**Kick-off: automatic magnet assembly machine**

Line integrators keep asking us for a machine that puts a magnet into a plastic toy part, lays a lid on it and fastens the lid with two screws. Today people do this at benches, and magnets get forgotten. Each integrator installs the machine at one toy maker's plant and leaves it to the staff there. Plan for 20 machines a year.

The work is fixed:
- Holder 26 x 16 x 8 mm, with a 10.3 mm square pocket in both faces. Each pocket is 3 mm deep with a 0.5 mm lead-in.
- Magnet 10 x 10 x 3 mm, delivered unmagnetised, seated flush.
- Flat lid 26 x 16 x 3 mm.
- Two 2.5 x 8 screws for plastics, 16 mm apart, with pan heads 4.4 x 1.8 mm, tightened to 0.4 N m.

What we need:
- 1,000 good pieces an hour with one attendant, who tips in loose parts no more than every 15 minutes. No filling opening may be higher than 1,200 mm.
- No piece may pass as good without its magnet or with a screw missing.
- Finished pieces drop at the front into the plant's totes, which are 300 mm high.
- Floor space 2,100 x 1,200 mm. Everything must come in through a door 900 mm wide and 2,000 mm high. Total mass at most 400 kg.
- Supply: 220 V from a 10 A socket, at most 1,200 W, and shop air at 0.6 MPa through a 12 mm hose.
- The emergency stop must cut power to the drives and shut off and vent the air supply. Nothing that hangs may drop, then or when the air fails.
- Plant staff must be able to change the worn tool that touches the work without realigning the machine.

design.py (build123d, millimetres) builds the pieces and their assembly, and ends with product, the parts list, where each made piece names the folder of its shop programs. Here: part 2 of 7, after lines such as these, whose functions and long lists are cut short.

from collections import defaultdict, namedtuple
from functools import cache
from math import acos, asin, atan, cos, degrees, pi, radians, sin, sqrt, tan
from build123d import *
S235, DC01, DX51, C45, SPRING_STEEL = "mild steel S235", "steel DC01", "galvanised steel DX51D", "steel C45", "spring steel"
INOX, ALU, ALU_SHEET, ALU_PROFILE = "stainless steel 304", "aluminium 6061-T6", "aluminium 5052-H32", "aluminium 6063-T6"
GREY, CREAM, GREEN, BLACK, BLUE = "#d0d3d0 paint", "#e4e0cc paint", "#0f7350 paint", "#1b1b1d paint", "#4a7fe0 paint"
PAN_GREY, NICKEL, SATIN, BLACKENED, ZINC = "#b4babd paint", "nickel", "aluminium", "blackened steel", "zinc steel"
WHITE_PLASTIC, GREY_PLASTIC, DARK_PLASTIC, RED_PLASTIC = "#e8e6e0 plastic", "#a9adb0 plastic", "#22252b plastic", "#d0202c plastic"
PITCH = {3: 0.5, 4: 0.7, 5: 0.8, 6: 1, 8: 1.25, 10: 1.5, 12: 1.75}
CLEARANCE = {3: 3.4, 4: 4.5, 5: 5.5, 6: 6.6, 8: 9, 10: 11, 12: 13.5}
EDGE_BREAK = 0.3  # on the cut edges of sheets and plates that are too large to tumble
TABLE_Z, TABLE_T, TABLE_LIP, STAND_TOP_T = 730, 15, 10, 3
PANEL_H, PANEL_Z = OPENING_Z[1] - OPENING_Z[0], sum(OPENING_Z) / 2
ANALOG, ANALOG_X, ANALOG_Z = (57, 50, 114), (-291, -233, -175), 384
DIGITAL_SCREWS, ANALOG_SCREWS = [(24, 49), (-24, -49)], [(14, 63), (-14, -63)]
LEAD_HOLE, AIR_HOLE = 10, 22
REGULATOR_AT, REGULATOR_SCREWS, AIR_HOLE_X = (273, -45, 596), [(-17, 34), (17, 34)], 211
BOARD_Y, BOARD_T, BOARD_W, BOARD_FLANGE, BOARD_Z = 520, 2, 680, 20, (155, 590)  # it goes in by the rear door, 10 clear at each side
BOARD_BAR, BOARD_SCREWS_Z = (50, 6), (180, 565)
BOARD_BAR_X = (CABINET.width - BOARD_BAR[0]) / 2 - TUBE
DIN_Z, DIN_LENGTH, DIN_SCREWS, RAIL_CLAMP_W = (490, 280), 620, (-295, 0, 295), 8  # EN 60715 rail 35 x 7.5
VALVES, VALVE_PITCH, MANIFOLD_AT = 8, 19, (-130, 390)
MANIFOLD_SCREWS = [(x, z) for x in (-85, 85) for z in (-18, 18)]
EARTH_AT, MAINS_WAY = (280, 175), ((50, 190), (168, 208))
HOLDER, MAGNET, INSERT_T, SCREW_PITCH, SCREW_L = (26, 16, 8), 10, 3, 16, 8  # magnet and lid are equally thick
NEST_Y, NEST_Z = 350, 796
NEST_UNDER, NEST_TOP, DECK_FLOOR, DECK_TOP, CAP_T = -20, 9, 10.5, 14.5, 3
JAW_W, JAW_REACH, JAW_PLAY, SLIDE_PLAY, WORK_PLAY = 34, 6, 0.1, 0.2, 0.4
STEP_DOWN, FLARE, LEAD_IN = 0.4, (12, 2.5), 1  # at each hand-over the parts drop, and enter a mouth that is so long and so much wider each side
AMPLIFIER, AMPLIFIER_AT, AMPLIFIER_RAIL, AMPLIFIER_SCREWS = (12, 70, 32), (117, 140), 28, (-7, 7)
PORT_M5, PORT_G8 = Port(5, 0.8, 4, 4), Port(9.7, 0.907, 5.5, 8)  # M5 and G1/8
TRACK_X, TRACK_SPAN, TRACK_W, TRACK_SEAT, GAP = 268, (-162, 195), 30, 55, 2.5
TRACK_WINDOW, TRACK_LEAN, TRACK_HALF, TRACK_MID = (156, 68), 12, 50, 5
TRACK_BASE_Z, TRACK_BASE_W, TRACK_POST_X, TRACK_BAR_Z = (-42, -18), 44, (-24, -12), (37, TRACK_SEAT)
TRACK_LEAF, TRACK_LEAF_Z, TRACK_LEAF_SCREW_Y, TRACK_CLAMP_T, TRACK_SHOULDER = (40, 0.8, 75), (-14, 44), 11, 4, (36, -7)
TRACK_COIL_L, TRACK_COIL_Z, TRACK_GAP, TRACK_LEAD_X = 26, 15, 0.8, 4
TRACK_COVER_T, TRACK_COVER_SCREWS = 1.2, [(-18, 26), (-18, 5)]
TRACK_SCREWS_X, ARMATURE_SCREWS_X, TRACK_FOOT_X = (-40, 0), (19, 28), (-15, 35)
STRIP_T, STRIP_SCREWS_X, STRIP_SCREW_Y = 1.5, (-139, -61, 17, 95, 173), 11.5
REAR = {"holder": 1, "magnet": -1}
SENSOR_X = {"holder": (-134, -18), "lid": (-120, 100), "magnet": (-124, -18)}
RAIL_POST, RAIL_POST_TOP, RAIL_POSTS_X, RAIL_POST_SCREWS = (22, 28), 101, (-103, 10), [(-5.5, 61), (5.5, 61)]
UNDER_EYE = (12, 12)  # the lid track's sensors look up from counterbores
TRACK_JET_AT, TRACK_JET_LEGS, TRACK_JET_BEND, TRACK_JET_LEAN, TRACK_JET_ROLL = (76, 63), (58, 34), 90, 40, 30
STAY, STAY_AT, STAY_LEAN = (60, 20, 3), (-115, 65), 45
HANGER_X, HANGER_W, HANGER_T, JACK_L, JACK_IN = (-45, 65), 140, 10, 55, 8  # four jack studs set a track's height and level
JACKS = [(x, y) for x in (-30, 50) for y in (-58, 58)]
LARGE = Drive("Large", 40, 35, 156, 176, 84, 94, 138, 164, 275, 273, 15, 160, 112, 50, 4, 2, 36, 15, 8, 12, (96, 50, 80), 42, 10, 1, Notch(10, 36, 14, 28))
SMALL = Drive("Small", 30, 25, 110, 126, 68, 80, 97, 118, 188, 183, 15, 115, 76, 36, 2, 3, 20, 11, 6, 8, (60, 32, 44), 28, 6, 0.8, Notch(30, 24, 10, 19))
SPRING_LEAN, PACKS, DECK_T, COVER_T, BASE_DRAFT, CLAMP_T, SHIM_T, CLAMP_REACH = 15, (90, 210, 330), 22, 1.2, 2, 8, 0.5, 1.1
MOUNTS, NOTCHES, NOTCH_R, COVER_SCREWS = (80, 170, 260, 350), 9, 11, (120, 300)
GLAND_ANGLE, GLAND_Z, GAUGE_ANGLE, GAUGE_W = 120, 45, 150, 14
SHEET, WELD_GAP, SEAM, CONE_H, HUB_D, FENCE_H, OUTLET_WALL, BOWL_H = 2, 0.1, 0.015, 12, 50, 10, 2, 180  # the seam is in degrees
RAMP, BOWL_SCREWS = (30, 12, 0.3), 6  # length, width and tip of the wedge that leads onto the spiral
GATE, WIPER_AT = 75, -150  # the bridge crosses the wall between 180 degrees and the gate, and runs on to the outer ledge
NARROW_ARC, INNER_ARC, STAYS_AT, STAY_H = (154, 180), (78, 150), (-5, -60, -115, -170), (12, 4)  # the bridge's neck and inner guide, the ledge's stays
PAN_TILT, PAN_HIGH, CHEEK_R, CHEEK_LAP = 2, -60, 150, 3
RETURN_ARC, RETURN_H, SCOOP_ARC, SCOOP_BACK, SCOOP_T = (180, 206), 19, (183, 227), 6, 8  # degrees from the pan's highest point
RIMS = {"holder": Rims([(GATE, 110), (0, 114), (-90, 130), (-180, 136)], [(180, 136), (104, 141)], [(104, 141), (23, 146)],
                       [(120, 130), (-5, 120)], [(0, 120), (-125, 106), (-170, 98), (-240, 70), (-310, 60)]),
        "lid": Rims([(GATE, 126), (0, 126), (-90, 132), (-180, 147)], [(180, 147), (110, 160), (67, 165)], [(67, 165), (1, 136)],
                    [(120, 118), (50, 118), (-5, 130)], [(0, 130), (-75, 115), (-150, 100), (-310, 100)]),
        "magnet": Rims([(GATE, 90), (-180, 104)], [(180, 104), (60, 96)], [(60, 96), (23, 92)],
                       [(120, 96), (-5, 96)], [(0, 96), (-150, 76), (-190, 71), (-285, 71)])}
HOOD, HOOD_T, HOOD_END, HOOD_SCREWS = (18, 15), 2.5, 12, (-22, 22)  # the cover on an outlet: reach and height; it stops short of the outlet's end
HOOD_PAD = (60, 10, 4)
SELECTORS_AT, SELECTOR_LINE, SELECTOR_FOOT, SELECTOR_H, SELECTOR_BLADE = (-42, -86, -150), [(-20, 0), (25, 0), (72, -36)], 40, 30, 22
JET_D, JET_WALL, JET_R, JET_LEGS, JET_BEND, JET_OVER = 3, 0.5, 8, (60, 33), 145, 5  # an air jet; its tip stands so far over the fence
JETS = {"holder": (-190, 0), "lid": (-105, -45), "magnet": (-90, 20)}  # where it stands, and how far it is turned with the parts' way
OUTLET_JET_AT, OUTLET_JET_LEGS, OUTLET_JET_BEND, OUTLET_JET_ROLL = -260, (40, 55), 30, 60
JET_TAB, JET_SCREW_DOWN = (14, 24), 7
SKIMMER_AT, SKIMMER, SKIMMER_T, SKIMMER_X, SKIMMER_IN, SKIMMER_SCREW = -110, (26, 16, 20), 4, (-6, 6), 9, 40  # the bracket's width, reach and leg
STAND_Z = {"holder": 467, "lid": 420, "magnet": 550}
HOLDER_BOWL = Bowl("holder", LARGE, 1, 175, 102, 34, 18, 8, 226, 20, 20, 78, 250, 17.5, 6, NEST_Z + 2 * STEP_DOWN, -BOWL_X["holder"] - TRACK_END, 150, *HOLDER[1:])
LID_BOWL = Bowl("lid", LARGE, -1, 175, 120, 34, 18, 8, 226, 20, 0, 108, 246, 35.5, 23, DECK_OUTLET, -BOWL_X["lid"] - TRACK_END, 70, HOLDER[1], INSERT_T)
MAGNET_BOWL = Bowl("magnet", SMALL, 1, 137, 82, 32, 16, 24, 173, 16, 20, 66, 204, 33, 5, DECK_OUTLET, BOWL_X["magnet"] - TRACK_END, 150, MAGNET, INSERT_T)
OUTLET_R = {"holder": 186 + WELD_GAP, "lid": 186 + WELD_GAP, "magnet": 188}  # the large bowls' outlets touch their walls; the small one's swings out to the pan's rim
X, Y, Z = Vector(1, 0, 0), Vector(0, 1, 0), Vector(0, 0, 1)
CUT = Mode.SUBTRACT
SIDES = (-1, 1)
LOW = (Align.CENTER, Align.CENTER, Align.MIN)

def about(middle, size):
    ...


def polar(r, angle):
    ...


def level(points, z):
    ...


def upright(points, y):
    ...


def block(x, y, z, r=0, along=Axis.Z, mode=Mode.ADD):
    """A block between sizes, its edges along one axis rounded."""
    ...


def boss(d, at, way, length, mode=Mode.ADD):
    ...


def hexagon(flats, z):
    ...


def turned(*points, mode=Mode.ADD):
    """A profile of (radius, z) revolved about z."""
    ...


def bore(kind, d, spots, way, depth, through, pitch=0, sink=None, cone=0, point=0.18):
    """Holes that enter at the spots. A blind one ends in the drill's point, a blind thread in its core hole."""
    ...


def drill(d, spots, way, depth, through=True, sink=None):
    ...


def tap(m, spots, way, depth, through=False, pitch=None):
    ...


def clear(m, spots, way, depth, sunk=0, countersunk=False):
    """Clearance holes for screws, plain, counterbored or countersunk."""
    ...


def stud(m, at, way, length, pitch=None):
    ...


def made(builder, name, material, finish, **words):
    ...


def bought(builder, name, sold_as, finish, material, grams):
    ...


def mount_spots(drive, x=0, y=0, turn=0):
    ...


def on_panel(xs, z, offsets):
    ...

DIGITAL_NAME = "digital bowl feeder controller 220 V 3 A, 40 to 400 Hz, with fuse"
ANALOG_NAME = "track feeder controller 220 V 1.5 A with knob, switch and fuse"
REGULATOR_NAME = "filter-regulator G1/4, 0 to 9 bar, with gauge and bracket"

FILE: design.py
@cache
def make_digital_display():
    with BuildPart() as p:
        block((-2, 27), (-1.5, 0), (8, 22))
    return bought(p, "Digital display", DIGITAL_NAME, "#5a1218 plastic", "PC", 2)


@cache
def make_digital_plug():
    with BuildPart() as p:
        block(20, 14, (0, 20), r=3)
        turned((0, 20), (6, 20), (4, 28), (0, 28))
    return bought(p, "Digital plug", DIGITAL_NAME, GREY_PLASTIC, "PA6", 8)


@cache
def make_analog_case():
    w, d, h = ANALOG
    with BuildPart() as p:
        block(w, (-d, 0), h, r=2, along=Axis.Y)
        block(w, (-2, 0), h + 24, r=2, along=Axis.Y)
        boss(6, (12, -d, 0), -Y, 2)  # pilot lamp
        clear(4, upright(ANALOG_SCREWS, -2), Y, 2)
    return bought(p, "Analog case", ANALOG_NAME, CREAM, "steel", 260)


@cache
def make_analog_knob():
    with BuildPart() as p:
        turned((0, 0), (11, 0), (11, 3), (8.5, 4), (7.5, 15), (0, 15))
        block(2, (-8, 0), (15, 16))
    return bought(p, "Analog knob", ANALOG_NAME, DARK_PLASTIC, "ABS", 4)


@cache
def make_analog_rocker():
    with BuildPart() as p:
        block(24, (-2, 0), 30, r=1.5, along=Axis.Y)
        with BuildSketch(Plane.YZ):
            Polygon((-2, -11), (-2, 11), (-3.5, 11), (-3.5, 0), (-7, -11), align=None)
        extrude(amount=9, both=True)
    return bought(p, "Analog rocker", ANALOG_NAME, "#a3202e plastic", "PC", 6)


@cache
def make_regulator_body():
    """Its ports lie along x; G1/4."""
    with BuildPart() as p:
        block(46, 46, (-39, 11), r=5)
        tap(13.2, [(-23, 0, 0)], X, 10, pitch=1.337)
        tap(13.2, [(23, 0, 0)], -X, 10, pitch=1.337)
        stud(30, (0, 0, 11), Z, 10, pitch=1.5)
        stud(35, (0, 0, -39), -Z, 8, pitch=1.5)
        tap(9.7, [(0, -23, -12)], Y, 6, pitch=0.907)
    return bought(p, "Regulator body", REGULATOR_NAME, "#b9bdc2 paint", "aluminium", 210)


@cache
def make_regulator_bonnet():
    back = -REGULATOR_AT[1]
    with BuildPart() as p:
        block(50, (-22, back), (11, 13), r=4)
        block(50, (back - 2, back), (11, 42))
        turned((0, 13), (23, 13), (23, 22), (16, 23), (16, 36), (18.5, 37), (17.5, 72), (14, 76), (0, 76))
        with PolarLocations(19.5, 12):  # grip flutes
            with Locations((0, 0, 42)):
                Cylinder(2.5, 36, align=LOW, mode=CUT)
        tap(30, [(0, 0, 11)], Z, 10, through=True, pitch=1.5)
        clear(4, upright(REGULATOR_SCREWS, back - 2), Y, 2)
    return bought(p, "Regulator bonnet", REGULATOR_NAME, DARK_PLASTIC, "acetal (POM)", 90)


@cache
def make_regulator_bowl():
    with BuildPart() as p:
        turned((0, -39), (21, -39), (21, -47), (19.5, -48), (19, -108), (16, -118), (8, -123), (0, -123))
        turned((0, -39), (17.5, -39), (17.5, -47), (17, -107), (14, -115), (0, -118), mode=CUT)
        tap(35, [(0, 0, -39)], -Z, 8, through=True, pitch=1.5)
        tap(8, [(0, 0, -123)], Z, 7, through=True)
    return bought(p, "Regulator bowl", REGULATOR_NAME, "#cfcdbf plastic", "PC", 45)


@cache
def make_regulator_drain():
    with BuildPart() as p:
        turned((0, -123), (8, -123), (8, -133), (4, -134), (4, -141), (0, -141))
        stud(8, (0, 0, -123), Z, 6)
    return bought(p, "Regulator drain", REGULATOR_NAME, DARK_PLASTIC, "acetal (POM)", 5)


@cache
def make_gauge_frame():
    with BuildPart() as p:
        block(34, (-29, -23), (-38, 10), r=2, along=Axis.Y)
        stud(9.7, (0, -23, -12), Y, 5.5, pitch=0.907)
        boss(23, (0, -29, -12), Y, 3, mode=CUT)
        boss(25, (0, -28, -12), Y, 2, mode=CUT)
    return bought(p, "Gauge frame", REGULATOR_NAME, "#1f55c8 plastic", "ABS", 10)


@cache
def make_gauge_dial():
    with BuildPart() as p:
        boss(25, (0, -28, -12), Y, 2)
        with BuildSketch(Plane.XZ.offset(28)):  # pointer
            with Locations((2.5, -9)):
                Rectangle(11, 1.2, rotation=50)
        extrude(amount=0.6)
    return bought(p, "Gauge dial", REGULATOR_NAME, WHITE_PLASTIC, "PC", 4)


@cache
def make_slide_valve():
    """Screws in along -z; G1/4."""
    with BuildPart() as p:
        stud(13.2, (0, 0, 0), -Z, 9, pitch=1.337)
        hexagon(19, (0, 8))
        boss(18, (0, 0, 8), Z, 48)
        hexagon(19, (56, 68))
        tap(13.2, [(0, 0, 68)], -Z, 10, pitch=1.337)
    return bought(p, "Slide valve", "hand slide valve 3/2, G1/4", NICKEL, "brass", 95)


@cache
def make_slide_valve_sleeve():
    with BuildPart() as p:
        turned((9, 11), (17, 11), (17, 19), (15, 21), (15, 41), (17, 43), (17, 51), (9, 51))
    return bought(p, "Slide valve sleeve", "hand slide valve 3/2, G1/4", "#1577dc paint", "aluminium", 50)


@cache
def make_air_elbow():
    """Screws in along -z; the hose leaves along +x. G1/4."""
    with BuildPart() as p:
        stud(13.2, (0, 0, 0), -Z, 9, pitch=1.337)
        hexagon(17, (0, 8))
        boss(17, (0, 0, 8), Z, 12)
        with Locations((0, 0, 20)):
            Sphere(10.5)
        boss(19, (0, 0, 20), X, 26)
        boss(12, (26, 0, 20), -X, 14, mode=CUT)
    return bought(p, "Air elbow", "push-in elbow G1/4, tube 12", WHITE_PLASTIC, "PBT-GF30", 28)


@cache
def make_air_nipple():
    with BuildPart() as p:
        stud(13.2, (0, 0, 0), -Z, 9, pitch=1.337)
        hexagon(17, (0, 19))
        tap(13.2, [(0, 0, 19)], -Z, 10, pitch=1.337)
    return bought(p, "Air nipple", "extension nipple G1/4 x 19", NICKEL, "brass", 25)


# ---- Electrics and valves

DIN_SPOTS, MANIFOLD_SPOTS = on_panel(DIN_SCREWS, 0, [(0, z) for z in DIN_Z]), on_panel(MANIFOLD_AT[:1], MANIFOLD_AT[1], MANIFOLD_SCREWS)

BOARD_SPOTS = [(side * BOARD_BAR_X, z) for side in SIDES for z in BOARD_SCREWS_Z]


@cache
def make_electrical_plate():
    with BuildPart() as p:
        with BuildSketch(Plane.XY.offset(BOARD_Z[0] - PANEL_Z)):
            with Locations((0, BOARD_FLANGE)):
                RectangleRounded(BOARD_W, 2 * BOARD_FLANGE, 2 * BOARD_T)
                RectangleRounded(BOARD_W - 2 * BOARD_T, 2 * (BOARD_FLANGE - BOARD_T), BOARD_T, mode=CUT)
            with Locations((0, 2 * BOARD_FLANGE)):
                Rectangle(BOARD_W, 2 * BOARD_FLANGE, mode=CUT)
        extrude(amount=BOARD_Z[1] - BOARD_Z[0])
        block(MAINS_WAY[0], (0, BOARD_T), tuple(z - PANEL_Z for z in MAINS_WAY[1]), r=15, along=Axis.Y, mode=CUT)
        clear(6, [(x, 0, z - PANEL_Z) for x, z in BOARD_SPOTS], Y, BOARD_T)
        clear(4, [(x, 0, z - PANEL_Z) for x, z in DIN_SPOTS + MANIFOLD_SPOTS + [EARTH_AT]], Y, BOARD_T)
    return made(p, "Electrical plate", DX51, ZINC)


def top_hat_rail(length, screws, name):
    with BuildPart() as p:  # EN 60715, 35 x 7.5
        block(length, (0, 7.5), 27)
        block(length, (6.5, 7.5), 35)
        block(length, (1, 7.5), 25, mode=CUT)
        clear(4, [(x, 0, 0) for x in screws], Y, 1)
    return bought(p, name, f"top-hat rail 35 x 7.5 x {length}", ZINC, "steel", round(0.33 * length))


@cache
def make_mounting_rail():
    return top_hat_rail(DIN_LENGTH, DIN_SCREWS, "Mounting rail")


@cache
def make_amplifier_rail():
    return top_hat_rail(AMPLIFIER_RAIL, AMPLIFIER_SCREWS, "Amplifier rail")


def rail_unit(name, sold_as, size, finish, grams, poles):
    """A unit that clips on the 35 mm rail, with a row of terminals above and below its raised front."""
    w, h, d = size
    with BuildPart() as p:
        block(w, (4, 0.7 * d), h)
        block(w, (4, d), 0.6 * h, r=2, along=Axis.X)
        block(w, (6.5, 7.5), 35, mode=CUT)
        block(w, (4, 7.5), 34, mode=CUT)
        with BuildSketch(Plane.XZ.offset(-0.7 * d)):
            with GridLocations(w / poles, 0.8 * h, poles, 2):
                Rectangle(3.5, 5)
        extrude(amount=4, mode=CUT)
    return bought(p, name, sold_as, finish, "PC V0", grams)


# width, height, depth; the row and the place along it
RAIL_UNITS = {"Field terminals": ((260, 60, 50), 0, -150), "Logic controller": ((175, 90, 86), 0, 75), "Safety relay": ((45, 100, 112), 0, 190),
              "Feeder relay": ((16, 80, 70), 0, 230), "Feeder fuse": ((8, 66, 60), 0, 246), "Breaker": ((36, 85, 75), 1, 260), "Contactor": ((45, 78, 90), 1, 205),
              "Mains terminals": ((90, 60, 50), 1, 120), "Power supply": ((86, 125, 129), 1, 20), "Motor driver": ((34, 110, 85), 1, -80),
              "Input module": ((36, 90, 86), 1, -190)}


@cache
def make_field_terminals():
    return rail_unit("Field terminals", "three-level terminal strip, 42 poles, 24 V, with fuse terminals of 2 A and 4 A", RAIL_UNITS["Field terminals"][0], GREY_PLASTIC, 420, 42)


@cache
def make_logic_controller():
    return rail_unit("Logic controller", "PLC 24 V, 32 inputs, 24 transistor outputs 0.5 A", RAIL_UNITS["Logic controller"][0], "#3a3d42 plastic", 700, 28)


@cache
def make_safety_relay():
    return rail_unit("Safety relay", "two-channel safety relay 24 V 6 A, three contacts, monitored reset", RAIL_UNITS["Safety relay"][0], "#e6c619 plastic", 290, 7)


@cache
def make_feeder_relay():
    return rail_unit("Feeder relay", "interface relay 24 V 5 A on socket", RAIL_UNITS["Feeder relay"][0], "#2d62b8 plastic", 60, 2)


@cache
def make_feeder_fuse():
    return rail_unit("Feeder fuse", "fuse terminal 24 V with slow fuse 5 x 20, 1.25 A", RAIL_UNITS["Feeder fuse"][0], DARK_PLASTIC, 20, 1)


@cache
def make_breaker():
    return rail_unit("Breaker", "isolating earth-leakage breaker 2 pole 220 V C10, 30 mA", RAIL_UNITS["Breaker"][0], WHITE_PLASTIC, 200, 2)


@cache
def make_contactor():
    return rail_unit("Contactor", "contactor 4 pole 12 A, coil 24 V", RAIL_UNITS["Contactor"][0], "#44474c plastic", 350, 4)


@cache
def make_mains_terminals():
    return rail_unit("Mains terminals", "terminal strip with earth blocks, 14 poles, 220 V 16 A", RAIL_UNITS["Mains terminals"][0], "#6f9bd0 plastic", 160, 14)


@cache
def make_power_supply():
    return rail_unit("Power supply", "power supply 220 V to 24 V 20 A 480 W, short-circuit proof", RAIL_UNITS["Power supply"][0], SATIN, 1500, 8)


@cache
def make_motor_driver():
    return rail_unit("Motor driver", "brushless motor driver 24 V 8 A with Hall inputs, fuse and load output", RAIL_UNITS["Motor driver"][0], DARK_PLASTIC, 250, 5)


@cache
def make_input_module():
    return rail_unit("Input module", "PLC input module 24 V, 8 inputs, with extension cable", RAIL_UNITS["Input module"][0], "#3a3d42 plastic", 150, 6)


@cache
def make_rail_clamp():
    return rail_unit("Rail clamp", "screw end clamp for 35 mm rail", (RAIL_CLAMP_W, 45, 35), GREY_PLASTIC, 10, 1)


@cache
def make_fibre_amplifier():
    return rail_unit("Fibre amplifier", "fibre-optic sensor amplifier for 35 mm rail, 24 V NPN", AMPLIFIER, DARK_PLASTIC, 25, 1)


@cache
def make_toothed_washer():
    with BuildPart() as p:
        turned((2.15, 0), (4, 0), (4, 0.5), (2.15, 0.5))
    return bought(p, "Toothed washer", "toothed lock washer DIN 6797 A4.3", ZINC, "steel", 0.1)


@cache
def make_earth_lug():
    with BuildPart() as p:
        boss(9, (0, 0, 0), Z, 1)
        block((0, 16), 5, (0, 1))
        block((9, 16), 5, (0, 5), r=1, along=Axis.X)
        Hole(2.15)
    return bought(p, "Earth lug", "ring terminal M4 for 2.5 mm2", "brass", "brass", 1)


MANIFOLD_NAME = "valve manifold, six solenoid valves 5/2 and a double 3/2 with 4 mm ports, a 5/2 with 8 mm ports, 24 V 2.5 W a coil, with dump valve, six M5 take-offs, silencers and plug"
MANIFOLD_L, DUMP_L, DUMP_TOP, HEAD_VALVE = 184, 34, 75, 5
JET_PORTS = [(VALVE_PITCH * k, -11, 29) for k in range(-3, 3)]  # on the supply gallery, behind the dump valve


@cache
def make_valve_manifold():
    with BuildPart() as p:
        block(MANIFOLD_L, (-22, 0), 58)
        block((-MANIFOLD_L / 2 - 24, -MANIFOLD_L / 2), (-22, 0), 44, r=3, along=Axis.X)  # multipole plug
        clear(4, upright(MANIFOLD_SCREWS, -22), Y, 22)
        tap(PORT_M5.d, JET_PORTS, -Z, PORT_M5.depth)
    return bought(p, "Valve manifold", MANIFOLD_NAME, SATIN, "aluminium", 480)


@cache
def make_dump_valve():
    """At the manifold's inlet. Without current it shuts off the air and vents all that lies behind it."""
    with BuildPart() as p:
        block((0, DUMP_L), (-24, 0), 58, r=1.5)
        boss(19, (DUMP_L, -12, 0), X, 22)  # air inlet
        block(about(DUMP_L / 2, 22), (-23, -1), (29, DUMP_TOP), r=3)  # coil and plug
    return bought(p, "Dump valve", MANIFOLD_NAME, "#34373d plastic", "aluminium", 190)


def solenoid_valve(port, name):
    with BuildPart() as p:
        block(18, (-27, 0), (-30, 30), r=1.5)
        block(17, (-25, -2), (-68, -30), r=3)
        for z in (-8, 8):
            boss(port.tube + 6, (0, -27, z), -Y, 14)
            boss(port.tube, (0, -41, z), Y, 8, mode=CUT)
    return bought(p, name, MANIFOLD_NAME, "#34373d plastic", "aluminium", 110)


@cache
def make_solenoid_valve():
    return solenoid_valve(PORT_M5, "Solenoid valve")


@cache
def make_head_valve():
    return solenoid_valve(PORT_G8, "Head valve")


# ======================================================================== Bowl drives

def leaf_frame(drive):
    """The middle of the leaf spring that stands on the +x axis; it leans toward +y."""
    return Pos(drive.leaf_r, 0, (drive.deck + drive.under) / 2) * Rot(-SPRING_LEAN, 0, 0)


def bolt_reach(drive):
    """From the middle of a leaf to either bolt."""
    return ((drive.under - drive.deck) / 2 - 0.6 * drive.seat_h) / cos(radians(SPRING_LEAN))


def pack_t(drive):
    return drive.leaves * (drive.leaf_t + SHIM_T) - SHIM_T


def seat_spots(drive):
    return [polar(drive.leaf_r + side * drive.seat_x, angle) for angle in PACKS for side in SIDES]


def stud_spots(drive):
    return [(i * drive.foot, k * drive.foot) for i in SIDES for k in SIDES]


def clamping_spots(drive):
    """Drain holes in the deck, by which the casting is held for milling."""
    return [polar(0.8 * drive.hollow_r, angle) for angle in (35, 120, 150, 235, 270, 305)]


def bowl_screws(drive, turn=0):
    """They clamp the bowl's flat rim, inside the parts' path, and carry its torque."""
    return [polar(drive.plate_r - 13, turn + 360 / BOWL_SCREWS * k) for k in range(BOWL_SCREWS)]


def earth_spot(drive):
    """On the deck, under the lead's way through the cover."""
    return *polar(drive.cover_r - 20, GLAND_ANGLE), drive.deck


def armature_spots(drive):
    return [(side * drive.core[0] / 3, 0) for side in SIDES]


def base_casting(drive, stock=0):
    """The iron base with stock on its machined faces: a heavy rim under a deck."""
    rim, deep = drive.shoulder - drive.mount_h + stock, drive.deck - DECK_T - drive.mount_h + stock
    draft, foot, spigot = tan(radians(BASE_DRAFT)), drive.mount_h - stock, drive.cover_r - COVER_T - 0.1 + stock
    with BuildSketch(Plane.XZ) as profile:
        Polygon((0, foot + deep), (drive.hollow_r - deep * draft, foot + deep), (drive.hollow_r + stock * draft, foot), (drive.base_r - rim * draft, foot),
                (drive.base_r + stock * draft, drive.shoulder + stock), (spigot + stock / 4, drive.shoulder + stock), (spigot, drive.deck + stock), (0, drive.deck + stock), align=None)
        fillet(profile.vertices().group_by(Axis.Y)[1].sort_by(Axis.X)[-1], 8)
        if stock:
            fillet(profile.vertices().group_by(Axis.Y)[-2].sort_by(Axis.X)[0], stock)
    revolve(profile.sketch, Axis.Z)


def drive_base(drive):
    notch = drive.notch
    with BuildPart() as p:
        base_casting(drive)
        with BuildSketch(Plane.XY.offset(drive.shoulder - notch.depth)):  # the notches let air in under the cover, to the coil
            with PolarLocations(drive.base_r, NOTCHES, notch.angle):
                RectangleRounded(2 * notch.reach, notch.width, NOTCH_R)
        extrude(amount=drive.deck, mode=CUT)
        tap(8, level(mount_spots(drive), drive.mount_h), Z, 12)
        clear(drive.m, level(seat_spots(drive), drive.deck - DECK_T - 3), Z, DECK_T + 3, sunk=5)
        clear(6, level(clamping_spots(drive), drive.deck - DECK_T), Z, DECK_T)
        tap(drive.stud, level(stud_spots(drive), drive.deck), -Z, 14.5)
        tap(4, [earth_spot(drive)], -Z, 8)
        for angle in COVER_SCREWS:
            tap(4, [(*polar(drive.cover_r - COVER_T - 0.1, angle), drive.deck - 5)], Vector(polar(-1, angle)), 10)
    return made(p, f"{drive.size} drive base", "cast iron", BLACK)


def spring_seat(drive):
    """Stands on z = 0 with its sloping face toward -y."""
    lean = radians(SPRING_LEAN)
    toe = pack_t(drive) / 2 / cos(lean) - (drive.under - drive.deck) / 2 * tan(lean)
    with BuildPart() as p:
        with BuildSketch(Plane.YZ) as outline:
            Polygon((toe, 0), (20, 0), (20, drive.seat_h), (toe + drive.seat_h * tan(lean), drive.seat_h), align=None)
            fillet(outline.vertices().group_by(Axis.Y)[-1].sort_by(Axis.X)[0], 2)  # where the leaf leaves it
        extrude(amount=drive.leaf_w / 2, both=True)
        tap(drive.m, [(side * drive.seat_x, 0, 0) for side in SIDES], Z, 2 * drive.m + 1)
        bolt = (Pos(-drive.leaf_r, 0, -drive.deck) * leaf_frame(drive) * Pos(0, pack_t(drive) / 2, -bolt_reach(drive))).position
        tap(drive.bolt, [bolt], Vector(0, cos(lean), -sin(lean)), 2 * drive.bolt + 1)
    return made(p, f"{drive.size} spring seat", S235, BLACKENED)


def bowl_leaf(drive):
    with BuildPart() as p:
        block(drive.leaf_w, drive.leaf_t, 2 * round(bolt_reach(drive) + 1.45 * drive.bolt), r=3, along=Axis.Y)
        clear(drive.bolt, [(0, -drive.leaf_t / 2, side * bolt_reach(drive)) for side in SIDES], Y, drive.leaf_t)
    return made(p, f"{drive.size} leaf spring", SPRING_STEEL, BLACKENED)


def leaf_shim(drive):
    """Keeps two leaves of a pack from rubbing on each other."""
    with BuildPart() as p:
        block(drive.leaf_w, SHIM_T, 2 * CLAMP_REACH * drive.bolt, r=3, along=Axis.Y)
        clear(drive.bolt, [(0, -SHIM_T / 2, 0)], Y, SHIM_T)
    return made(p, f"{drive.size} leaf shim", INOX, "stainless steel")


def leaf_clamp(drive):
    """Its long edge bears on the base or the top plate, so that it can't turn with the bolt."""
    lean = radians(SPRING_LEAN)
    reach = (0.6 * drive.seat_h + pack_t(drive) / 2 * sin(lean)) / cos(lean) - 0.05
    with BuildPart() as p:
        block(drive.leaf_w, CLAMP_T, (-CLAMP_REACH * drive.bolt, reach), r=3, along=Axis.Y)
        clear(drive.bolt, [(0, -CLAMP_T / 2, 0)], Y, CLAMP_T)
    return made(p, f"{drive.size} leaf clamp", S235, BLACKENED)


def top_plate(drive):
    with BuildPart() as p:
        Cylinder(drive.plate_r, drive.plate_t, align=LOW)
        clear(drive.m, level(seat_spots(drive) + armature_spots(drive), drive.plate_t), -Z, drive.plate_t, countersunk=True)
        tap(12, [(0, 0, drive.plate_t)], -Z, drive.plate_t, through=True)
        tap(6, level(bowl_screws(drive), drive.plate_t), -Z, drive.plate_t, through=True)
    return made(p, f"{drive.size} top plate", ALU, BLACK)


def drive_cover(drive):
    height = drive.cover_top - drive.shoulder
    with BuildPart() as p:
        with BuildSketch():
            Circle(drive.cover_r)
            Circle(drive.cover_r - COVER_T, mode=CUT)
        extrude(amount=height)
        for angle in COVER_SCREWS:
            clear(4, [(*polar(drive.cover_r, angle), drive.deck - 5 - drive.shoulder)], Vector(polar(-1, angle)), 2 * COVER_T)
        drill(LEAD_HOLE, [(*polar(drive.cover_r, GLAND_ANGLE), GLAND_Z)], Vector(polar(-1, GLAND_ANGLE)), 2 * COVER_T)
        with BuildSketch(Plane.YZ.rotated((0, 0, GAUGE_ANGLE)).offset(drive.cover_r)):  # for the feeler gauge
            with Locations((0, 0.55 * height)):
                SlotOverall(2 / 3 * height, GAUGE_W, rotation=90)
        extrude(amount=-3 * COVER_T, mode=CUT)
    return made(p, f"{drive.size} drive cover", DC01, CREAM)


def magnet_name(drive):
    return f"vibrator electromagnet with armature, 220 V {'250' if drive is LARGE else '90'} W"


def bowl_coil(drive):
    """An E core on its foot plate; the pole faces are at z = 0."""
    w, d, h = drive.core
    with BuildPart() as p:
        block(w, d, (-h, 0))
        block(0.66 * w, d + w / 3, (-0.75 * h, -0.08 * h), r=w / 8)
        block(2 * drive.foot + 2.4 * drive.stud, 2 * drive.foot + 2.4 * drive.stud, (-h - 6, -h), r=drive.stud)
        for side in SIDES:
            block(about(side * w / 4, w / 6), d, (-0.08 * h, 0), mode=CUT)
        clear(drive.stud, level(stud_spots(drive), -h), -Z, 6)
    return bought(p, f"{drive.size} coil", magnet_name(drive), "#7a4a22 paint", "steel", 3900 if drive is LARGE else 950)


def bowl_armature(drive):
    w, d, _ = drive.core
    with BuildPart() as p:
        block(w, d, (-w / 4, 0))
        tap(drive.m, level(armature_spots(drive), 0), -Z, 1.8 * drive.m)
    return bought(p, f"{drive.size} armature", magnet_name(drive), BLACKENED, "steel", round(w * d * w / 4 * 0.0076))


def rubber_mount(drive):
    with BuildPart() as p:
        turned((0, 0), (drive.mount_d / 2 - 4, 0), (drive.mount_d / 2, 5), (drive.mount_d / 2, drive.mount_h), (0, drive.mount_h))
        stud(8, (0, 0, drive.mount_h), Z, 10)
        tap(8, [(0, 0, 0)], Z, 10)
    return bought(p, f"{drive.size} rubber mount", f"rubber-metal mount {drive.mount_d} x {drive.mount_h}, M8 stud and nut", "black rubber", "rubber NR", 2 * drive.mount_d - 25)


@cache
def make_large_drive_base():
    return drive_base(LARGE)


@cache
def make_small_drive_base():
    return drive_base(SMALL)


@cache
def make_large_spring_seat():
    return spring_seat(LARGE)


@cache
def make_small_spring_seat():
    return spring_seat(SMALL)


@cache
def make_large_leaf_spring():
    return bowl_leaf(LARGE)


@cache
def make_small_leaf_spring():
    return bowl_leaf(SMALL)


@cache
def make_large_leaf_shim():
    return leaf_shim(LARGE)


@cache
def make_small_leaf_shim():
    return leaf_shim(SMALL)


@cache
def make_large_leaf_clamp():
    return leaf_clamp(LARGE)


@cache
def make_small_leaf_clamp():
    return leaf_clamp(SMALL)


@cache
def make_large_top_plate():
    return top_plate(LARGE)


@cache
def make_small_top_plate():
    return top_plate(SMALL)


@cache
def make_large_drive_cover():
    return drive_cover(LARGE)


@cache
def make_small_drive_cover():
    return drive_cover(SMALL)


@cache
def make_large_coil():
    return bowl_coil(LARGE)


@cache
def make_small_coil():
    return bowl_coil(SMALL)


@cache
def make_large_armature():
    return bowl_armature(LARGE)


@cache
def make_small_armature():
    return bowl_armature(SMALL)


@cache
def make_large_rubber_mount():
    return rubber_mount(LARGE)


@cache
def make_small_rubber_mount():
    return rubber_mount(SMALL)


# ======================================================================== Bowls

def outlet_z(bowl):
    return bowl.outlet - STAND_Z[bowl.name] - bowl.drive.under - bowl.drive.plate_t


def ledge_r(bowl):
    return bowl.fence_r - SHEET - WELD_GAP - bowl.ledge_w / 2


def ledge_z(bowl, angle):
    return rim_z([(bowl.ledge_start, bowl.top), (-180, bowl.ledge_end)], angle)


def rim_z(rim, angle):
    """An edge rises or falls evenly from point to point."""
    (a0, z0), (a1, z1) = next((pair for pair in zip(rim, rim[1:]) if angle >= pair[1][0]), rim[-2:])
    return z0 + (z1 - z0) * (angle - a0) / (a1 - a0)


def rim_arc(rim):
    return rim[-1][0] + SEAM, rim[0][0] - SEAM


def pan_plane(bowl):
    """The underside of the return pan. The parts run down it to the scoop, which leads them in through the bowl's wall."""
    return Pos(0, 0, bowl.pan_z) * Rot(0, 0, bowl.hand * PAN_HIGH) * Rot(0, -PAN_TILT, 0)


def wedge(bowl, start, end, z, mode):
    """All that lies between two angles and two heights."""
    with BuildSketch(Plane.XY.offset(z[0]), mode=Mode.PRIVATE) as fan:
        Polygon((0, 0), *[polar(600, bowl.hand * (start + (end - start) * k / 3)) for k in range(4)], align=None)
    extrude(fan.sketch, amount=z[1] - z[0], dir=Z, mode=mode)


def hoop(r, z):
    with BuildSketch(Plane.XY.offset(z[0])) as ring:
        Circle(r)
        Circle(r - SHEET, mode=CUT)
    extrude(ring.sketch, amount=z[1] - z[0])


def trim(bowl, r, rim):
    """Cuts a hoop down to its upper edge, which is broken on both sides."""
    first, last, flat = rim[0][0], rim[-1][0], SHEET / 2 - EDGE_BREAK
    count, half = (first - last) // 10 + 2, [(flat, 0), (flat + SHEET, -SHEET), (flat + SHEET, BOWL_H)]
    section = Face(Wire.make_polygon([(r - SHEET / 2 + side * x, 0, z) for side in SIDES for x, z in half[::side]]))
    angles = [first + (last - first) * k / count for k in range(count + 1)]
    loft([Rot(0, 0, bowl.hand * angle) * Pos(0, 0, rim_z(rim, angle)) * section for angle in angles], mode=CUT)

Coil = namedtuple("Coil", "r w h pitch angle")  # a flat bar wound upward from the +x axis; a negative pitch is left-handed


def spiral_coil(bowl):
    return Coil(bowl.r - SHEET - WELD_GAP - bowl.spiral_w / 2, bowl.spiral_w, SHEET, -bowl.hand * bowl.pitch, (bowl.top - 2.25 * SHEET) / bowl.pitch * 360)


def ledge_coil(bowl):
    angle = 180 + bowl.ledge_start - 2 * SEAM
    return Coil(ledge_r(bowl), bowl.ledge_w, SHEET, bowl.hand * (bowl.top - bowl.ledge_end) * 360 / angle, angle)


def runout_coil(bowl):
    """The last quarter turn, from the ledge to the outlet."""
    angle = 90 - 2 * SEAM
    return Coil(OUTLET_R[bowl.name] - OUTLET_WALL / 2, bowl.ledge_w, SHEET, bowl.hand * (bowl.ledge_end - outlet_z(bowl)) * 360 / angle, angle)


def runout_shift(bowl):
    return runout_coil(bowl).r - ledge_r(bowl)


def fence_coil(ledge):
    return ledge._replace(r=ledge.r + (ledge.w + SHEET) / 2 + WELD_GAP, w=SHEET, h=FENCE_H)


def wound(coil, name, finish):
    with BuildPart() as p:
        with BuildLine():
            Helix(abs(coil.pitch), abs(coil.pitch) * coil.angle / 360, coil.r, lefthand=coil.pitch < 0)
        with BuildSketch(Plane((coil.r, 0, 0), x_dir=X, z_dir=Y)):
            Rectangle(coil.w, coil.h)
        sweep(is_frenet=True)
    return made(p, name.capitalize(), INOX, finish)


def bowl_spiral(bowl):
    return wound(spiral_coil(bowl), f"{bowl.name} spiral", GREEN)


def bowl_ledge(bowl):
    return wound(ledge_coil(bowl), f"{bowl.name} ledge", "stainless steel")


def bowl_fence(bowl):
    return wound(fence_coil(ledge_coil(bowl)), f"{bowl.name} fence", "stainless steel")


def bowl_runout(bowl):
    return wound(runout_coil(bowl), f"{bowl.name} runout", "stainless steel")


def runout_fence(bowl):
    return wound(fence_coil(runout_coil(bowl)), f"{bowl.name} runout fence", "stainless steel")


def ledge_stay(bowl):
    """Reaches from the bowl's wall under the ledge; what is swept off the ledge falls between the two into the pan."""
    length, (root, tip) = bowl.fence_r - SHEET - 1 - bowl.r, STAY_H
    with BuildPart() as p:
        with BuildSketch(Plane.XZ):
            Polygon((0, 0), (0, -root), (length, -tip), (length, 0), align=None)
        extrude(amount=SHEET / 2, both=True)
    return made(p, f"{bowl.drive.size} ledge stay", INOX, GREEN)


def bowl_wall(bowl):
    with BuildPart() as p:
        hoop(bowl.r, (0, BOWL_H))
        wedge(bowl, GATE - SEAM, 180 + SEAM, (bowl.top - SHEET, BOWL_H), CUT)
        trim(bowl, bowl.r, RIMS[bowl.name].wall)
        with BuildPart(mode=CUT):  # fallen parts come back in, between two turns of the spiral and 7 or more above the lower one
            with Locations(pan_plane(bowl) * Pos(0, 0, SHEET - STEP_DOWN)):
                Box(3 * bowl.r, 3 * bowl.r, RETURN_H, align=LOW)
            wedge(bowl, *[PAN_HIGH + angle for angle in RETURN_ARC], (0, BOWL_H), Mode.INTERSECT)
    return made(p, f"{bowl.name} bowl wall".capitalize(), INOX, GREEN)


def bowl_scoop(bowl):
    """Lies on the pan's floor, and leads the parts at about 25 degrees from the pan's wall into the window."""
    def at(r, angle):
        x, y = polar(r, bowl.hand * angle)
        return x / cos(radians(PAN_TILT)), y

    (end, start), inner, outer = SCOOP_ARC, bowl.r + WELD_GAP, bowl.pan_r - SHEET - 1.2
    with BuildPart() as p:
        with BuildSketch():
            with BuildLine():
                for back in (0, SCOOP_BACK):
                    ThreePointArc(at(outer, start - back), at(sqrt(inner * outer), (start + end) / 2 - back), at(inner, end - back))
                for r, angle in ((outer, start), (inner, end)):
                    ThreePointArc(at(r, angle), at(r, angle - SCOOP_BACK / 2), at(r, angle - SCOOP_BACK))
            make_face()
        extrude(amount=SCOOP_T, dir=Z)
    return made(p, f"{bowl.name} scoop".capitalize(), INOX, GREEN)


def guard_shift(bowl):
    """So far off centre, a circle leaves the wall at 180 degrees and opens out into the fence."""
    return (bowl.fence_r - bowl.r) / 2


def guard_r(bowl):
    return bowl.r + guard_shift(bowl)


def guide_r(bowl):
    return guard_r(bowl) - SHEET - bowl.ledge_w


def bowl_bridge(bowl):
    """Carries the parts from the spiral over the wall to the outer ledge.
    Its neck, still inside the bowl, is too narrow for two abreast or for one that lies crosswise."""
    middle, outer = (guard_shift(bowl), 0, 0), guard_r(bowl) - SHEET - WELD_GAP
    with BuildPart() as p:
        with BuildSketch(Pos(middle)):
            Circle(outer)
            Circle(guide_r(bowl) - SHEET - 0.5, mode=CUT)
        extrude(amount=SHEET)
        wedge(bowl, bowl.ledge_start, 180 - SEAM, (0, SHEET), Mode.INTERSECT)
        with BuildPart(mode=CUT):
            boss(2 * (outer - 0.7 * bowl.part_w), middle, Z, SHEET)
            wedge(bowl, *NARROW_ARC, (0, SHEET), Mode.INTERSECT)
    return made(p, f"{bowl.name} bridge".capitalize(), INOX, GREEN)


def inner_guide(bowl):
    """Stands on the bridge behind its neck, and steers the parts out to the gate."""
    with BuildPart() as p:
        hoop(guide_r(bowl), (0, bowl.guide_h))
        wedge(bowl, *INNER_ARC, (0, bowl.guide_h), Mode.INTERSECT)
    return made(p, f"{bowl.name} inner guide".capitalize(), INOX, "stainless steel")


def bridge_wall(bowl, rim, name, finish):
    with BuildPart() as p:
        hoop(guard_r(bowl), (bowl.top - SHEET, BOWL_H))
        wedge(bowl, *rim_arc(rim), (0, BOWL_H), Mode.INTERSECT)
        trim(bowl, guard_r(bowl), rim)
    return made(p, f"{bowl.name} {name}".capitalize(), INOX, finish)


def bowl_guard(bowl):
    """The last of the lined bowl's wall, where it opens out."""
    return bridge_wall(bowl, RIMS[bowl.name].guard, "guard", GREEN)


def tooling_wall(bowl):
    """The first of the outer track, which is fitted to the parts and left bare so that they slide."""
    return bridge_wall(bowl, RIMS[bowl.name].tooling, "tooling wall", "stainless steel")


def cheek_shift(bowl):
    return bowl.pan_r - SHEET - WELD_GAP - CHEEK_R


def cheek_meets(bowl, shift, r):
    """The angle about the cheek's own axis at which its inside meets a circle about (shift, 0)."""
    apart, inside = cheek_shift(bowl) - shift, CHEEK_R - SHEET
    return degrees(acos((r ** 2 - apart ** 2 - inside ** 2) / (2 * apart * inside)))


def cheek_arc(bowl):
    return -CHEEK_LAP, cheek_meets(bowl, 0, bowl.r + WELD_GAP)


def pan_cheek(bowl):
    """The pan's wall begins with it: it leaves the bowl behind the outlet and passes under the bridge. Parts on the pan's floor pass under it."""
    with BuildPart() as p:
        hoop(CHEEK_R, (bowl.pan_z + RETURN_H + bowl.part_h, BOWL_H))
        wedge(bowl, *cheek_arc(bowl), (0, BOWL_H), Mode.INTERSECT)
        trim(bowl, CHEEK_R, RIMS[bowl.name].cheek)
        wedge(bowl, cheek_meets(bowl, guard_shift(bowl), guard_r(bowl) + 0.5), 180, (bowl.ledge_end + 4, BOWL_H), CUT)
    return made(p, f"{bowl.name} pan cheek".capitalize(), INOX, PAN_GREY, inside=GREEN)


def outlet_section(bowl):
    return bowl.ledge_w + OUTLET_WALL, 12


def bowl_outlet(bowl):
    """A channel along x, its back on z = 0."""
    (w, h), length = outlet_section(bowl), (runout_shift(bowl) + WELD_GAP, bowl.outlet_l)
    with BuildPart() as p:
        block(length, w, (0, h))
        block(length, w - 2 * OUTLET_WALL, (OUTLET_WALL, h), mode=CUT)
    return made(p, f"{bowl.name} outlet".capitalize(), INOX, "stainless steel")


@cache
def make_outlet_pad():
    """Welded to the outlet's thin side, for the cover's screws."""
    length, width, t = HOOD_PAD
    with BuildPart() as p:
        block(length, width, (0, t), r=2)
        tap(3, [(x, 0, t) for x in HOOD_SCREWS], -Z, t, through=True)
    return made(p, "Outlet pad", INOX, "stainless steel")


def bent_angle(width, reach, z, t):
    """Along x; the inner face of its upright leg is at y = 0, and its upper leg reaches toward -y."""
    low, top = z
    with BuildSketch(Plane.YZ) as section:
        Polygon((0, low), (t, low), (t, top), (-reach, top), (-reach, top - t), (0, top - t), align=None)
        fillet(section.vertices().sort_by_distance((0, top - t))[0], t)
        fillet(section.vertices().sort_by_distance((t, top))[0], 2 * t)
    extrude(section.sketch, amount=width / 2, both=True)


def outlet_cover(length, name):
    """Keeps the parts in the outlet; it lies on the pad at y = 0, and its screws are at z = 0."""
    (reach, height), low = HOOD, -5
    with BuildPart() as p:
        bent_angle(length, reach, (low, low + height + HOOD_T), HOOD_T)
        clear(3, [(x, HOOD_T, 0) for x in HOOD_SCREWS], -Y, HOOD_T)
    return made(p, name, INOX, "stainless steel")


@cache
def make_outlet_cover():
    return outlet_cover(LID_BOWL.cover_l, "Outlet cover")


@cache
def make_long_outlet_cover():
    return outlet_cover(MAGNET_BOWL.cover_l, "Long outlet cover")


def pan_floor(bowl):
    """Ellipses that look round from above once the floor slopes."""
    gap = WELD_GAP + SHEET * sin(radians(PAN_TILT))
    stretch, inner, outer = 1 / cos(radians(PAN_TILT)), bowl.r + gap, bowl.pan_r - SHEET - gap
    with BuildPart() as p:
        with BuildSketch():
            Ellipse(outer * stretch, outer)
            Ellipse(inner * stretch, inner, mode=CUT)
        extrude(amount=SHEET)
    return made(p, f"{bowl.name} pan floor".capitalize(), INOX, GREEN)


def on_wall(bowl, r, angle, z):
    """A place on a wall's outside: y points outward, and x the way that the parts go in a clockwise bowl."""
    return Rot(0, 0, bowl.hand * angle - 90) * Pos(0, r, z)


def jet_screws(bowl):
    angles = [JETS[bowl.name][0]] + [OUTLET_JET_AT] * (bowl is MAGNET_BOWL)
    return [on_wall(bowl, bowl.pan_r, angle, rim_z(RIMS[bowl.name].pan, angle) - JET_SCREW_DOWN) for angle in angles]


def pan_wall(bowl):
    """Steps down under the outlet, which lies open in front of the cheek from there on."""
    beside = OUTLET_R[bowl.name] + outlet_section(bowl)[0] / 2 + 1
    with BuildPart() as p:
        hoop(bowl.pan_r, (-20, BOWL_H))
        split(bisect_by=Plane(pan_plane(bowl)).offset(-bowl.skirt))
        wedge(bowl, -SEAM, degrees(asin(beside / (bowl.pan_r - SHEET))), (outlet_z(bowl) - OUTLET_WALL, BOWL_H), CUT)
        trim(bowl, bowl.pan_r, RIMS[bowl.name].pan)
        for place in jet_screws(bowl):
            clear(4, [place.position], -place.y_axis.direction, 2 * SHEET)
    return made(p, f"{bowl.name} pan wall".capitalize(), INOX, PAN_GREY, inside=GREEN)


def floor_profile(bowl):
    """The underside from the middle out, as it lies on the mandrel: upside down."""
    return [(CLEARANCE[12] / 2, 0), (HUB_D / 2 + 2, 0), (bowl.drive.plate_r - 20, CONE_H), (bowl.r - SHEET - WELD_GAP, CONE_H)]


def bowl_floor(bowl):
    under = floor_profile(bowl)
    with BuildPart() as p:
        turned(*under, *[(r, z - SHEET) for r, z in reversed(under)])
        clear(6, level(bowl_screws(bowl.drive), CONE_H), -Z, SHEET)
    return made(p, f"{bowl.drive.size} bowl floor", INOX, GREEN)


@cache
def make_large_bowl_floor():
    return bowl_floor(HOLDER_BOWL)


@cache
def make_small_bowl_floor():
    return bowl_floor(MAGNET_BOWL)


@cache
def make_bowl_hub():
    with BuildPart() as p:
        Cylinder(HUB_D / 2, CONE_H, align=LOW)
        chamfer(p.edges().filter_by(GeomType.CIRCLE), 0.5)
        clear(12, [(0, 0, CONE_H)], -Z, CONE_H)
    return made(p, "Bowl hub", ALU, SATIN)


@cache
def make_ramp():
    """Rises toward -y, from the bowl's floor to the spiral's nose."""
    length, width, tip = RAMP
    with BuildPart() as p:
        with BuildSketch(Plane.YZ):
            Polygon((-length / 2, 0), (length / 2, 0), (length / 2, tip), (-length / 2, 1.25 * SHEET), align=None)
        extrude(amount=width / 2, both=True)
    return made(p, "Ramp", INOX, GREEN)


WIPER_LINE, WIPER_H, WIPER_GAP = [(6, 0), (-8, 0), (-56, 30)], 14, 1.5  # it rises with the spiral, so far over a part that lies flat


@cache
def make_wiper():
    """Sweeps off the parts that stand on edge or ride on others; its foot lies on the bowl's wall, and its tip reaches past the spiral's edge."""
    with BuildPart() as p:
        with BuildLine() as path:
            FilletPolyline(*WIPER_LINE, radius=1.5 * SHEET)
        with BuildSketch(Plane(path.line @ 0, x_dir=Z, z_dir=-X)):
            Rectangle(WIPER_H, SHEET)
        sweep()
    return made(p, "Wiper", INOX, "stainless steel")


@cache
def make_ledge_selector():
    """Its foot lies on the fence, with the ledge at z = 0. Its blade lets a flat holder pass, and steers any other off into the pan."""
    foot = (SELECTOR_LINE[0][0], SELECTOR_LINE[0][0] + SELECTOR_FOOT)
    with BuildPart() as p:
        with BuildLine() as path:
            FilletPolyline(*SELECTOR_LINE, radius=1.5 * SHEET)
        with BuildSketch(Plane((foot[0], 0, SELECTOR_H / 2), x_dir=Z, z_dir=X)):
            Rectangle(SELECTOR_H, SHEET)
        sweep()
        for z in ((0, HOLDER[2] + WIPER_GAP), (SELECTOR_BLADE, SELECTOR_H)):
            block((foot[1], 100), 100, z, mode=CUT)
    return made(p, "Ledge selector", INOX, "stainless steel")


def jet_tube(legs, bend, name):
    """Starts at the origin along +x, where its hose is pushed on, and bends toward +y."""
    with BuildPart() as p:
        with BuildLine():
            leg = Line((0, 0), (legs[0], 0))
            bow = JernArc(leg @ 1, X, JET_R, bend)
            PolarLine(bow @ 1, legs[1], bend)
        with BuildSketch(Plane.YZ):
            Circle(JET_D / 2)
            Circle(JET_D / 2 - JET_WALL, mode=CUT)
        sweep()
    return made(p, name, INOX, "stainless steel")


@cache
def make_air_jet():
    """Loops over the pan's rim, and blows off the ledge what rides on other parts."""
    return jet_tube(JET_LEGS, JET_BEND, "Air jet")


@cache
def make_outlet_jet():
    """Blows the magnets along their long outlet."""
    return jet_tube(OUTLET_JET_LEGS, OUTLET_JET_BEND, "Outlet jet")


@cache
def make_jet_tab():
    w, h = JET_TAB
    with BuildPart() as p:
        block(w, (0, SHEET), (-JET_SCREW_DOWN, h - JET_SCREW_DOWN), r=1, along=Axis.Y)
        clear(4, [(0, 0, 0)], Y, SHEET)
    return made(p, "Jet tab", INOX, "stainless steel")


@cache
def make_rim_bracket():
    """Reaches over the magnet bowl's rim, which is at z = 0. Two screws in it are set to skim off the magnets that lie two deep."""
    (width, reach, leg), top = SKIMMER, 2 * SKIMMER_T + 0.5
    with BuildPart() as p:
        bent_angle(width, reach, (-leg, top), SKIMMER_T)
        tap(4, [(x, -SKIMMER_IN, top) for x in SKIMMER_X], -Z, SKIMMER_T, through=True)
    return made(p, "Rim bracket", INOX, "stainless steel")


@cache
def make_large_ledge_stay():
    return ledge_stay(HOLDER_BOWL)


@cache
def make_small_ledge_stay():
    return ledge_stay(MAGNET_BOWL)


@cache
def make_holder_bowl_wall():
    return bowl_wall(HOLDER_BOWL)


@cache
def make_lid_bowl_wall():
    return bowl_wall(LID_BOWL)


@cache
def make_magnet_bowl_wall():
    return bowl_wall(MAGNET_BOWL)


@cache
def make_holder_spiral():
    return bowl_spiral(HOLDER_BOWL)


@cache
def make_lid_spiral():
    return bowl_spiral(LID_BOWL)


@cache
def make_magnet_spiral():
    return bowl_spiral(MAGNET_BOWL)


@cache
def make_holder_bridge():
    return bowl_bridge(HOLDER_BOWL)


@cache
def make_lid_bridge():
    return bowl_bridge(LID_BOWL)


@cache
def make_magnet_bridge():
    return bowl_bridge(MAGNET_BOWL)


@cache
def make_holder_inner_guide():
    return inner_guide(HOLDER_BOWL)


@cache
def make_lid_inner_guide():
    return inner_guide(LID_BOWL)


@cache
def make_magnet_inner_guide():
    return inner_guide(MAGNET_BOWL)


@cache
def make_holder_scoop():
    return bowl_scoop(HOLDER_BOWL)


@cache
def make_lid_scoop():
    return bowl_scoop(LID_BOWL)


@cache
def make_magnet_scoop():
    return bowl_scoop(MAGNET_BOWL)


@cache
def make_holder_guard():
    return bowl_guard(HOLDER_BOWL)


@cache
def make_lid_guard():
    return bowl_guard(LID_BOWL)


@cache
def make_magnet_guard():
    return bowl_guard(MAGNET_BOWL)


@cache
def make_holder_tooling_wall():
    return tooling_wall(HOLDER_BOWL)


@cache
def make_lid_tooling_wall():
    return tooling_wall(LID_BOWL)


@cache
def make_magnet_tooling_wall():
    return tooling_wall(MAGNET_BOWL)


@cache
def make_holder_ledge():
    return bowl_ledge(HOLDER_BOWL)


@cache
def make_lid_ledge():
    return bowl_ledge(LID_BOWL)


@cache
def make_magnet_ledge():
    return bowl_ledge(MAGNET_BOWL)


@cache
def make_holder_fence():
    return bowl_fence(HOLDER_BOWL)


@cache
def make_lid_fence():
    return bowl_fence(LID_BOWL)


@cache
def make_magnet_fence():
    return bowl_fence(MAGNET_BOWL)


@cache
def make_holder_runout():
    return bowl_runout(HOLDER_BOWL)


@cache
def make_lid_runout():
    return bowl_runout(LID_BOWL)


@cache
def make_magnet_runout():
    return bowl_runout(MAGNET_BOWL)


@cache
def make_holder_runout_fence():
    return runout_fence(HOLDER_BOWL)


@cache
def make_lid_runout_fence():
    return runout_fence(LID_BOWL)


@cache
def make_magnet_runout_fence():
    return runout_fence(MAGNET_BOWL)


@cache
def make_holder_outlet():
    return bowl_outlet(HOLDER_BOWL)


@cache
def make_lid_outlet():
    return bowl_outlet(LID_BOWL)


@cache
def make_magnet_outlet():
    return bowl_outlet(MAGNET_BOWL)


@cache
def make_holder_pan_floor():
    return pan_floor(HOLDER_BOWL)


@cache
def make_lid_pan_floor():
    return pan_floor(LID_BOWL)


@cache
def make_magnet_pan_floor():
    return pan_floor(MAGNET_BOWL)


@cache
def make_holder_pan_wall():
    return pan_wall(HOLDER_BOWL)


@cache
def make_lid_pan_wall():
    return pan_wall(LID_BOWL)


@cache
def make_magnet_pan_wall():
    return pan_wall(MAGNET_BOWL)


@cache
def make_holder_pan_cheek():
    return pan_cheek(HOLDER_BOWL)


@cache
def make_lid_pan_cheek():
    return pan_cheek(LID_BOWL)


@cache
def make_magnet_pan_cheek():
    return pan_cheek(MAGNET_BOWL)


# ======================================================================== Straight tracks

def leaf_face(side, z, out=0):
    """Where a track spring's inner face, or a plane further out, passes a height."""
    return side * (TRACK_HALF + out) - (z - TRACK_MID) * tan(radians(TRACK_LEAN)), z


def leaf_screws(side, z):
    return [(leaf_face(side, z)[0], k * TRACK_LEAF_SCREW_Y, z) for k in SIDES]


TRACK_THROW = Vector(cos(radians(TRACK_LEAN)), 0, sin(radians(TRACK_LEAN)))
TRACK_LEAF_PITCH = (TRACK_LEAF_Z[1] - TRACK_LEAF_Z[0]) / cos(radians(TRACK_LEAN))
TRACK_EARTH = Vector(leaf_face(-1, -32)[0], -12, -32)
TRACK_COIL_SCREWS = [(TRACK_POST_X[0], y, TRACK_COIL_Z) for y in (-9, 9)]


@cache
def make_track_base():
    (low, high), (back, front), (step, seat) = TRACK_BASE_Z, TRACK_POST_X, TRACK_SHOULDER
    with BuildPart() as p:
        with BuildSketch(Plane.XZ) as outline:
            Polygon(leaf_face(-1, low), leaf_face(1, low), leaf_face(1, seat), (step, seat), (step, high), (front, high), (front, 33), (back, 33), (back, seat),
                    leaf_face(-1, seat), align=None)
            fillet(outline.vertices().filter_by(lambda v: (v.X, v.Y) in ((step, high), (front, high), (back, seat))), 6)
        extrude(amount=TRACK_BASE_W / 2, both=True)
        for side in SIDES:
            tap(4, leaf_screws(side, TRACK_LEAF_Z[0]), -side * TRACK_THROW, 12)
            tap(4, upright(TRACK_COVER_SCREWS, side * TRACK_BASE_W / 2), -side * Y, 8)
        clear(4, TRACK_COIL_SCREWS, X, front - back)
        tap(6, [(x, 0, low) for x in TRACK_FOOT_X], Z, 12)
        drill(LEAD_HOLE + 3, [(TRACK_LEAD_X, 0, low)], Z, 3, through=False)  # room for the grommet
        drill(8, [(TRACK_LEAD_X, 0, low)], Z, high - low)
        tap(4, [TRACK_EARTH], TRACK_THROW, 8)
    return made(p, "Track base", S235, BLACKENED)


@cache
def make_track_bar():
    low, high = TRACK_BAR_Z
    with BuildPart() as p:
        with BuildSketch(Plane.XZ):
            Polygon(leaf_face(-1, low), leaf_face(1, low), leaf_face(1, high), leaf_face(-1, high), align=None)
        extrude(amount=TRACK_LEAF[0] / 2, both=True)
        for side in SIDES:
            tap(4, leaf_screws(side, TRACK_LEAF_Z[1]), -side * TRACK_THROW, 12)
        clear(4, [(x, 0, high) for x in ARMATURE_SCREWS_X], -Z, high - low, sunk=5)
        tap(4, [(x, 0, high) for x in TRACK_SCREWS_X], -Z, 12)
    return made(p, "Track bar", ALU, SATIN)


@cache
def make_track_spring():
    w, t, length = TRACK_LEAF
    with BuildPart() as p:
        block((0, t), w, length, r=2, along=Axis.X)
        clear(4, [(0, i * TRACK_LEAF_SCREW_Y, k * TRACK_LEAF_PITCH / 2) for i in SIDES for k in SIDES], X, t)
    return made(p, "Track spring", SPRING_STEEL, BLACKENED, flexible=True)


@cache
def make_track_clamp():
    with BuildPart() as p:
        block((0, TRACK_CLAMP_T), TRACK_LEAF[0], 14, r=2, along=Axis.X)
        clear(4, [(0, i * TRACK_LEAF_SCREW_Y, 0) for i in SIDES], X, TRACK_CLAMP_T)
    return made(p, "Track clamp", S235, BLACKENED)


TRACK_MAGNET = "vibrator electromagnet with armature, 220 V 25 W"


@cache
def make_track_coil():
    back = TRACK_POST_X[1]
    with BuildPart() as p:
        block((back, back + TRACK_COIL_L), 28, (-7, 31))
        block((back + 7, back + TRACK_COIL_L - 2), 38, (-1, 25), r=4, along=Axis.X)
        tap(4, [(back, y, z) for _, y, z in TRACK_COIL_SCREWS], X, 9)
    return bought(p, "Track coil", TRACK_MAGNET, DARK_PLASTIC, "steel", 210)


@cache
def make_track_armature():
    pole = TRACK_POST_X[1] + TRACK_COIL_L + TRACK_GAP
    with BuildPart() as p:
        block((pole, pole + 18), 28, (-7, TRACK_BAR_Z[0]))
        tap(4, [(x, 0, TRACK_BAR_Z[0]) for x in ARMATURE_SCREWS_X], -Z, 9)
    return bought(p, "Track armature", TRACK_MAGNET, BLACKENED, "steel", 165)


@cache
def make_track_cover():
    low, high = -38, 45
    with BuildPart() as p:
        with BuildSketch(Plane.XZ) as outline:
            Polygon(leaf_face(-1, low, 9), leaf_face(1, low, 9), leaf_face(1, high, 9), leaf_face(-1, high, 9), align=None)
            fillet(outline.vertices(), 3)
        extrude(amount=TRACK_COVER_T / 2, both=True)
        clear(4, upright(TRACK_COVER_SCREWS, -TRACK_COVER_T / 2), Y, TRACK_COVER_T)
        drill(17, [(16, -TRACK_COVER_T / 2, 18)], Y, TRACK_COVER_T)  # for the feeler gauge
    return made(p, "Track cover", DC01, CREAM)


@cache
def make_track_hanger():
    """Carries a track drive under its window in the table, between the nuts of four jack studs."""
    with BuildPart() as p:
        block(HANGER_X, HANGER_W, (-HANGER_T, 0), r=8)
        clear(6, [(x, 0, 0) for x in TRACK_FOOT_X], -Z, HANGER_T)
        drill(LEAD_HOLE, [(TRACK_LEAD_X, 0, 0)], -Z, HANGER_T)
        clear(8, level(JACKS, 0), -Z, HANGER_T)
    return made(p, "Track hanger", S235, ZINC)


def track_levels(name):
    """The groove's floor and the track's top, above the table."""
    floor, top = (0, NEST_TOP) if name == "holder" else (DECK_FLOOR, DECK_TOP)
    return NEST_Z - TABLE_Z + floor + STEP_DOWN, NEST_Z - TABLE_Z + top


def lane(x, y, part, z):
    """A groove from its flared mouth at x[0] to x[1]."""
    half, throat = (part + WORK_PLAY) / 2, x[0] + (FLARE[0] if x[1] > x[0] else -FLARE[0])
    edge = [(x[0], half + FLARE[1]), (throat, half), (x[1], half)]
    with BuildSketch(Plane.XY.offset(z[0]), mode=Mode.PRIVATE) as outline:
        Polygon(*[(u, y + v) for u, v in edge], *[(u, y - v) for u, v in reversed(edge)], align=None)
    extrude(outline.sketch, amount=z[1] - z[0], dir=Z, mode=CUT)


def strip_screws(name, z):
    """The strip covers the half of the groove that the sensors don't look into."""
    return [(x, -REAR.get(name, -1) * STRIP_SCREW_Y, z) for x in STRIP_SCREWS_X]


def post_screws(name, y):
    return upright(on_panel(RAIL_POSTS_X, 0, RAIL_POST_SCREWS), REAR[name] * y)


def track(name, groove):
    floor, top = track_levels(name)
    with BuildPart() as p:
        block(TRACK_SPAN, TRACK_W, (TRACK_SEAT, top))
        lane(TRACK_SPAN, 0, groove, (floor, top))
        clear(4, [(x, 0, floor) for x in TRACK_SCREWS_X], -Z, floor - TRACK_SEAT, sunk=floor - TRACK_SEAT - 6)
        tap(3, strip_screws(name, top), -Z, 6)
        if name in REAR:
            tap(4, post_screws(name, TRACK_W / 2), -REAR[name] * Y, 8)
            tap(4, upright([TRACK_JET_AT], -REAR[name] * TRACK_W / 2), REAR[name] * Y, 7)
        else:
            bore("tap", 4, [(x, 0, TRACK_SEAT) for x in SENSOR_X[name]], Z, floor - TRACK_SEAT, True, PITCH[4], sink=UNDER_EYE)
        if name == "magnet":
            tap(4, upright([STAY_AT], TRACK_W / 2), -Y, 7)
    return made(p, f"{name} track".capitalize(), INOX, "stainless steel")


@cache
def make_holder_track():
    return track("holder", HOLDER[1])


@cache
def make_lid_track():
    return track("lid", HOLDER[1])


@cache
def make_magnet_track():
    return track("magnet", MAGNET)


@cache
def make_track_strip():
    with BuildPart() as p:
        block((TRACK_SPAN[0] + 16, TRACK_SPAN[1]), (1, TRACK_W / 2), (0, STRIP_T), r=1)
        clear(3, [(x, STRIP_SCREW_Y, 0) for x in STRIP_SCREWS_X], Z, STRIP_T)
    return made(p, "Track strip", INOX, "stainless steel")
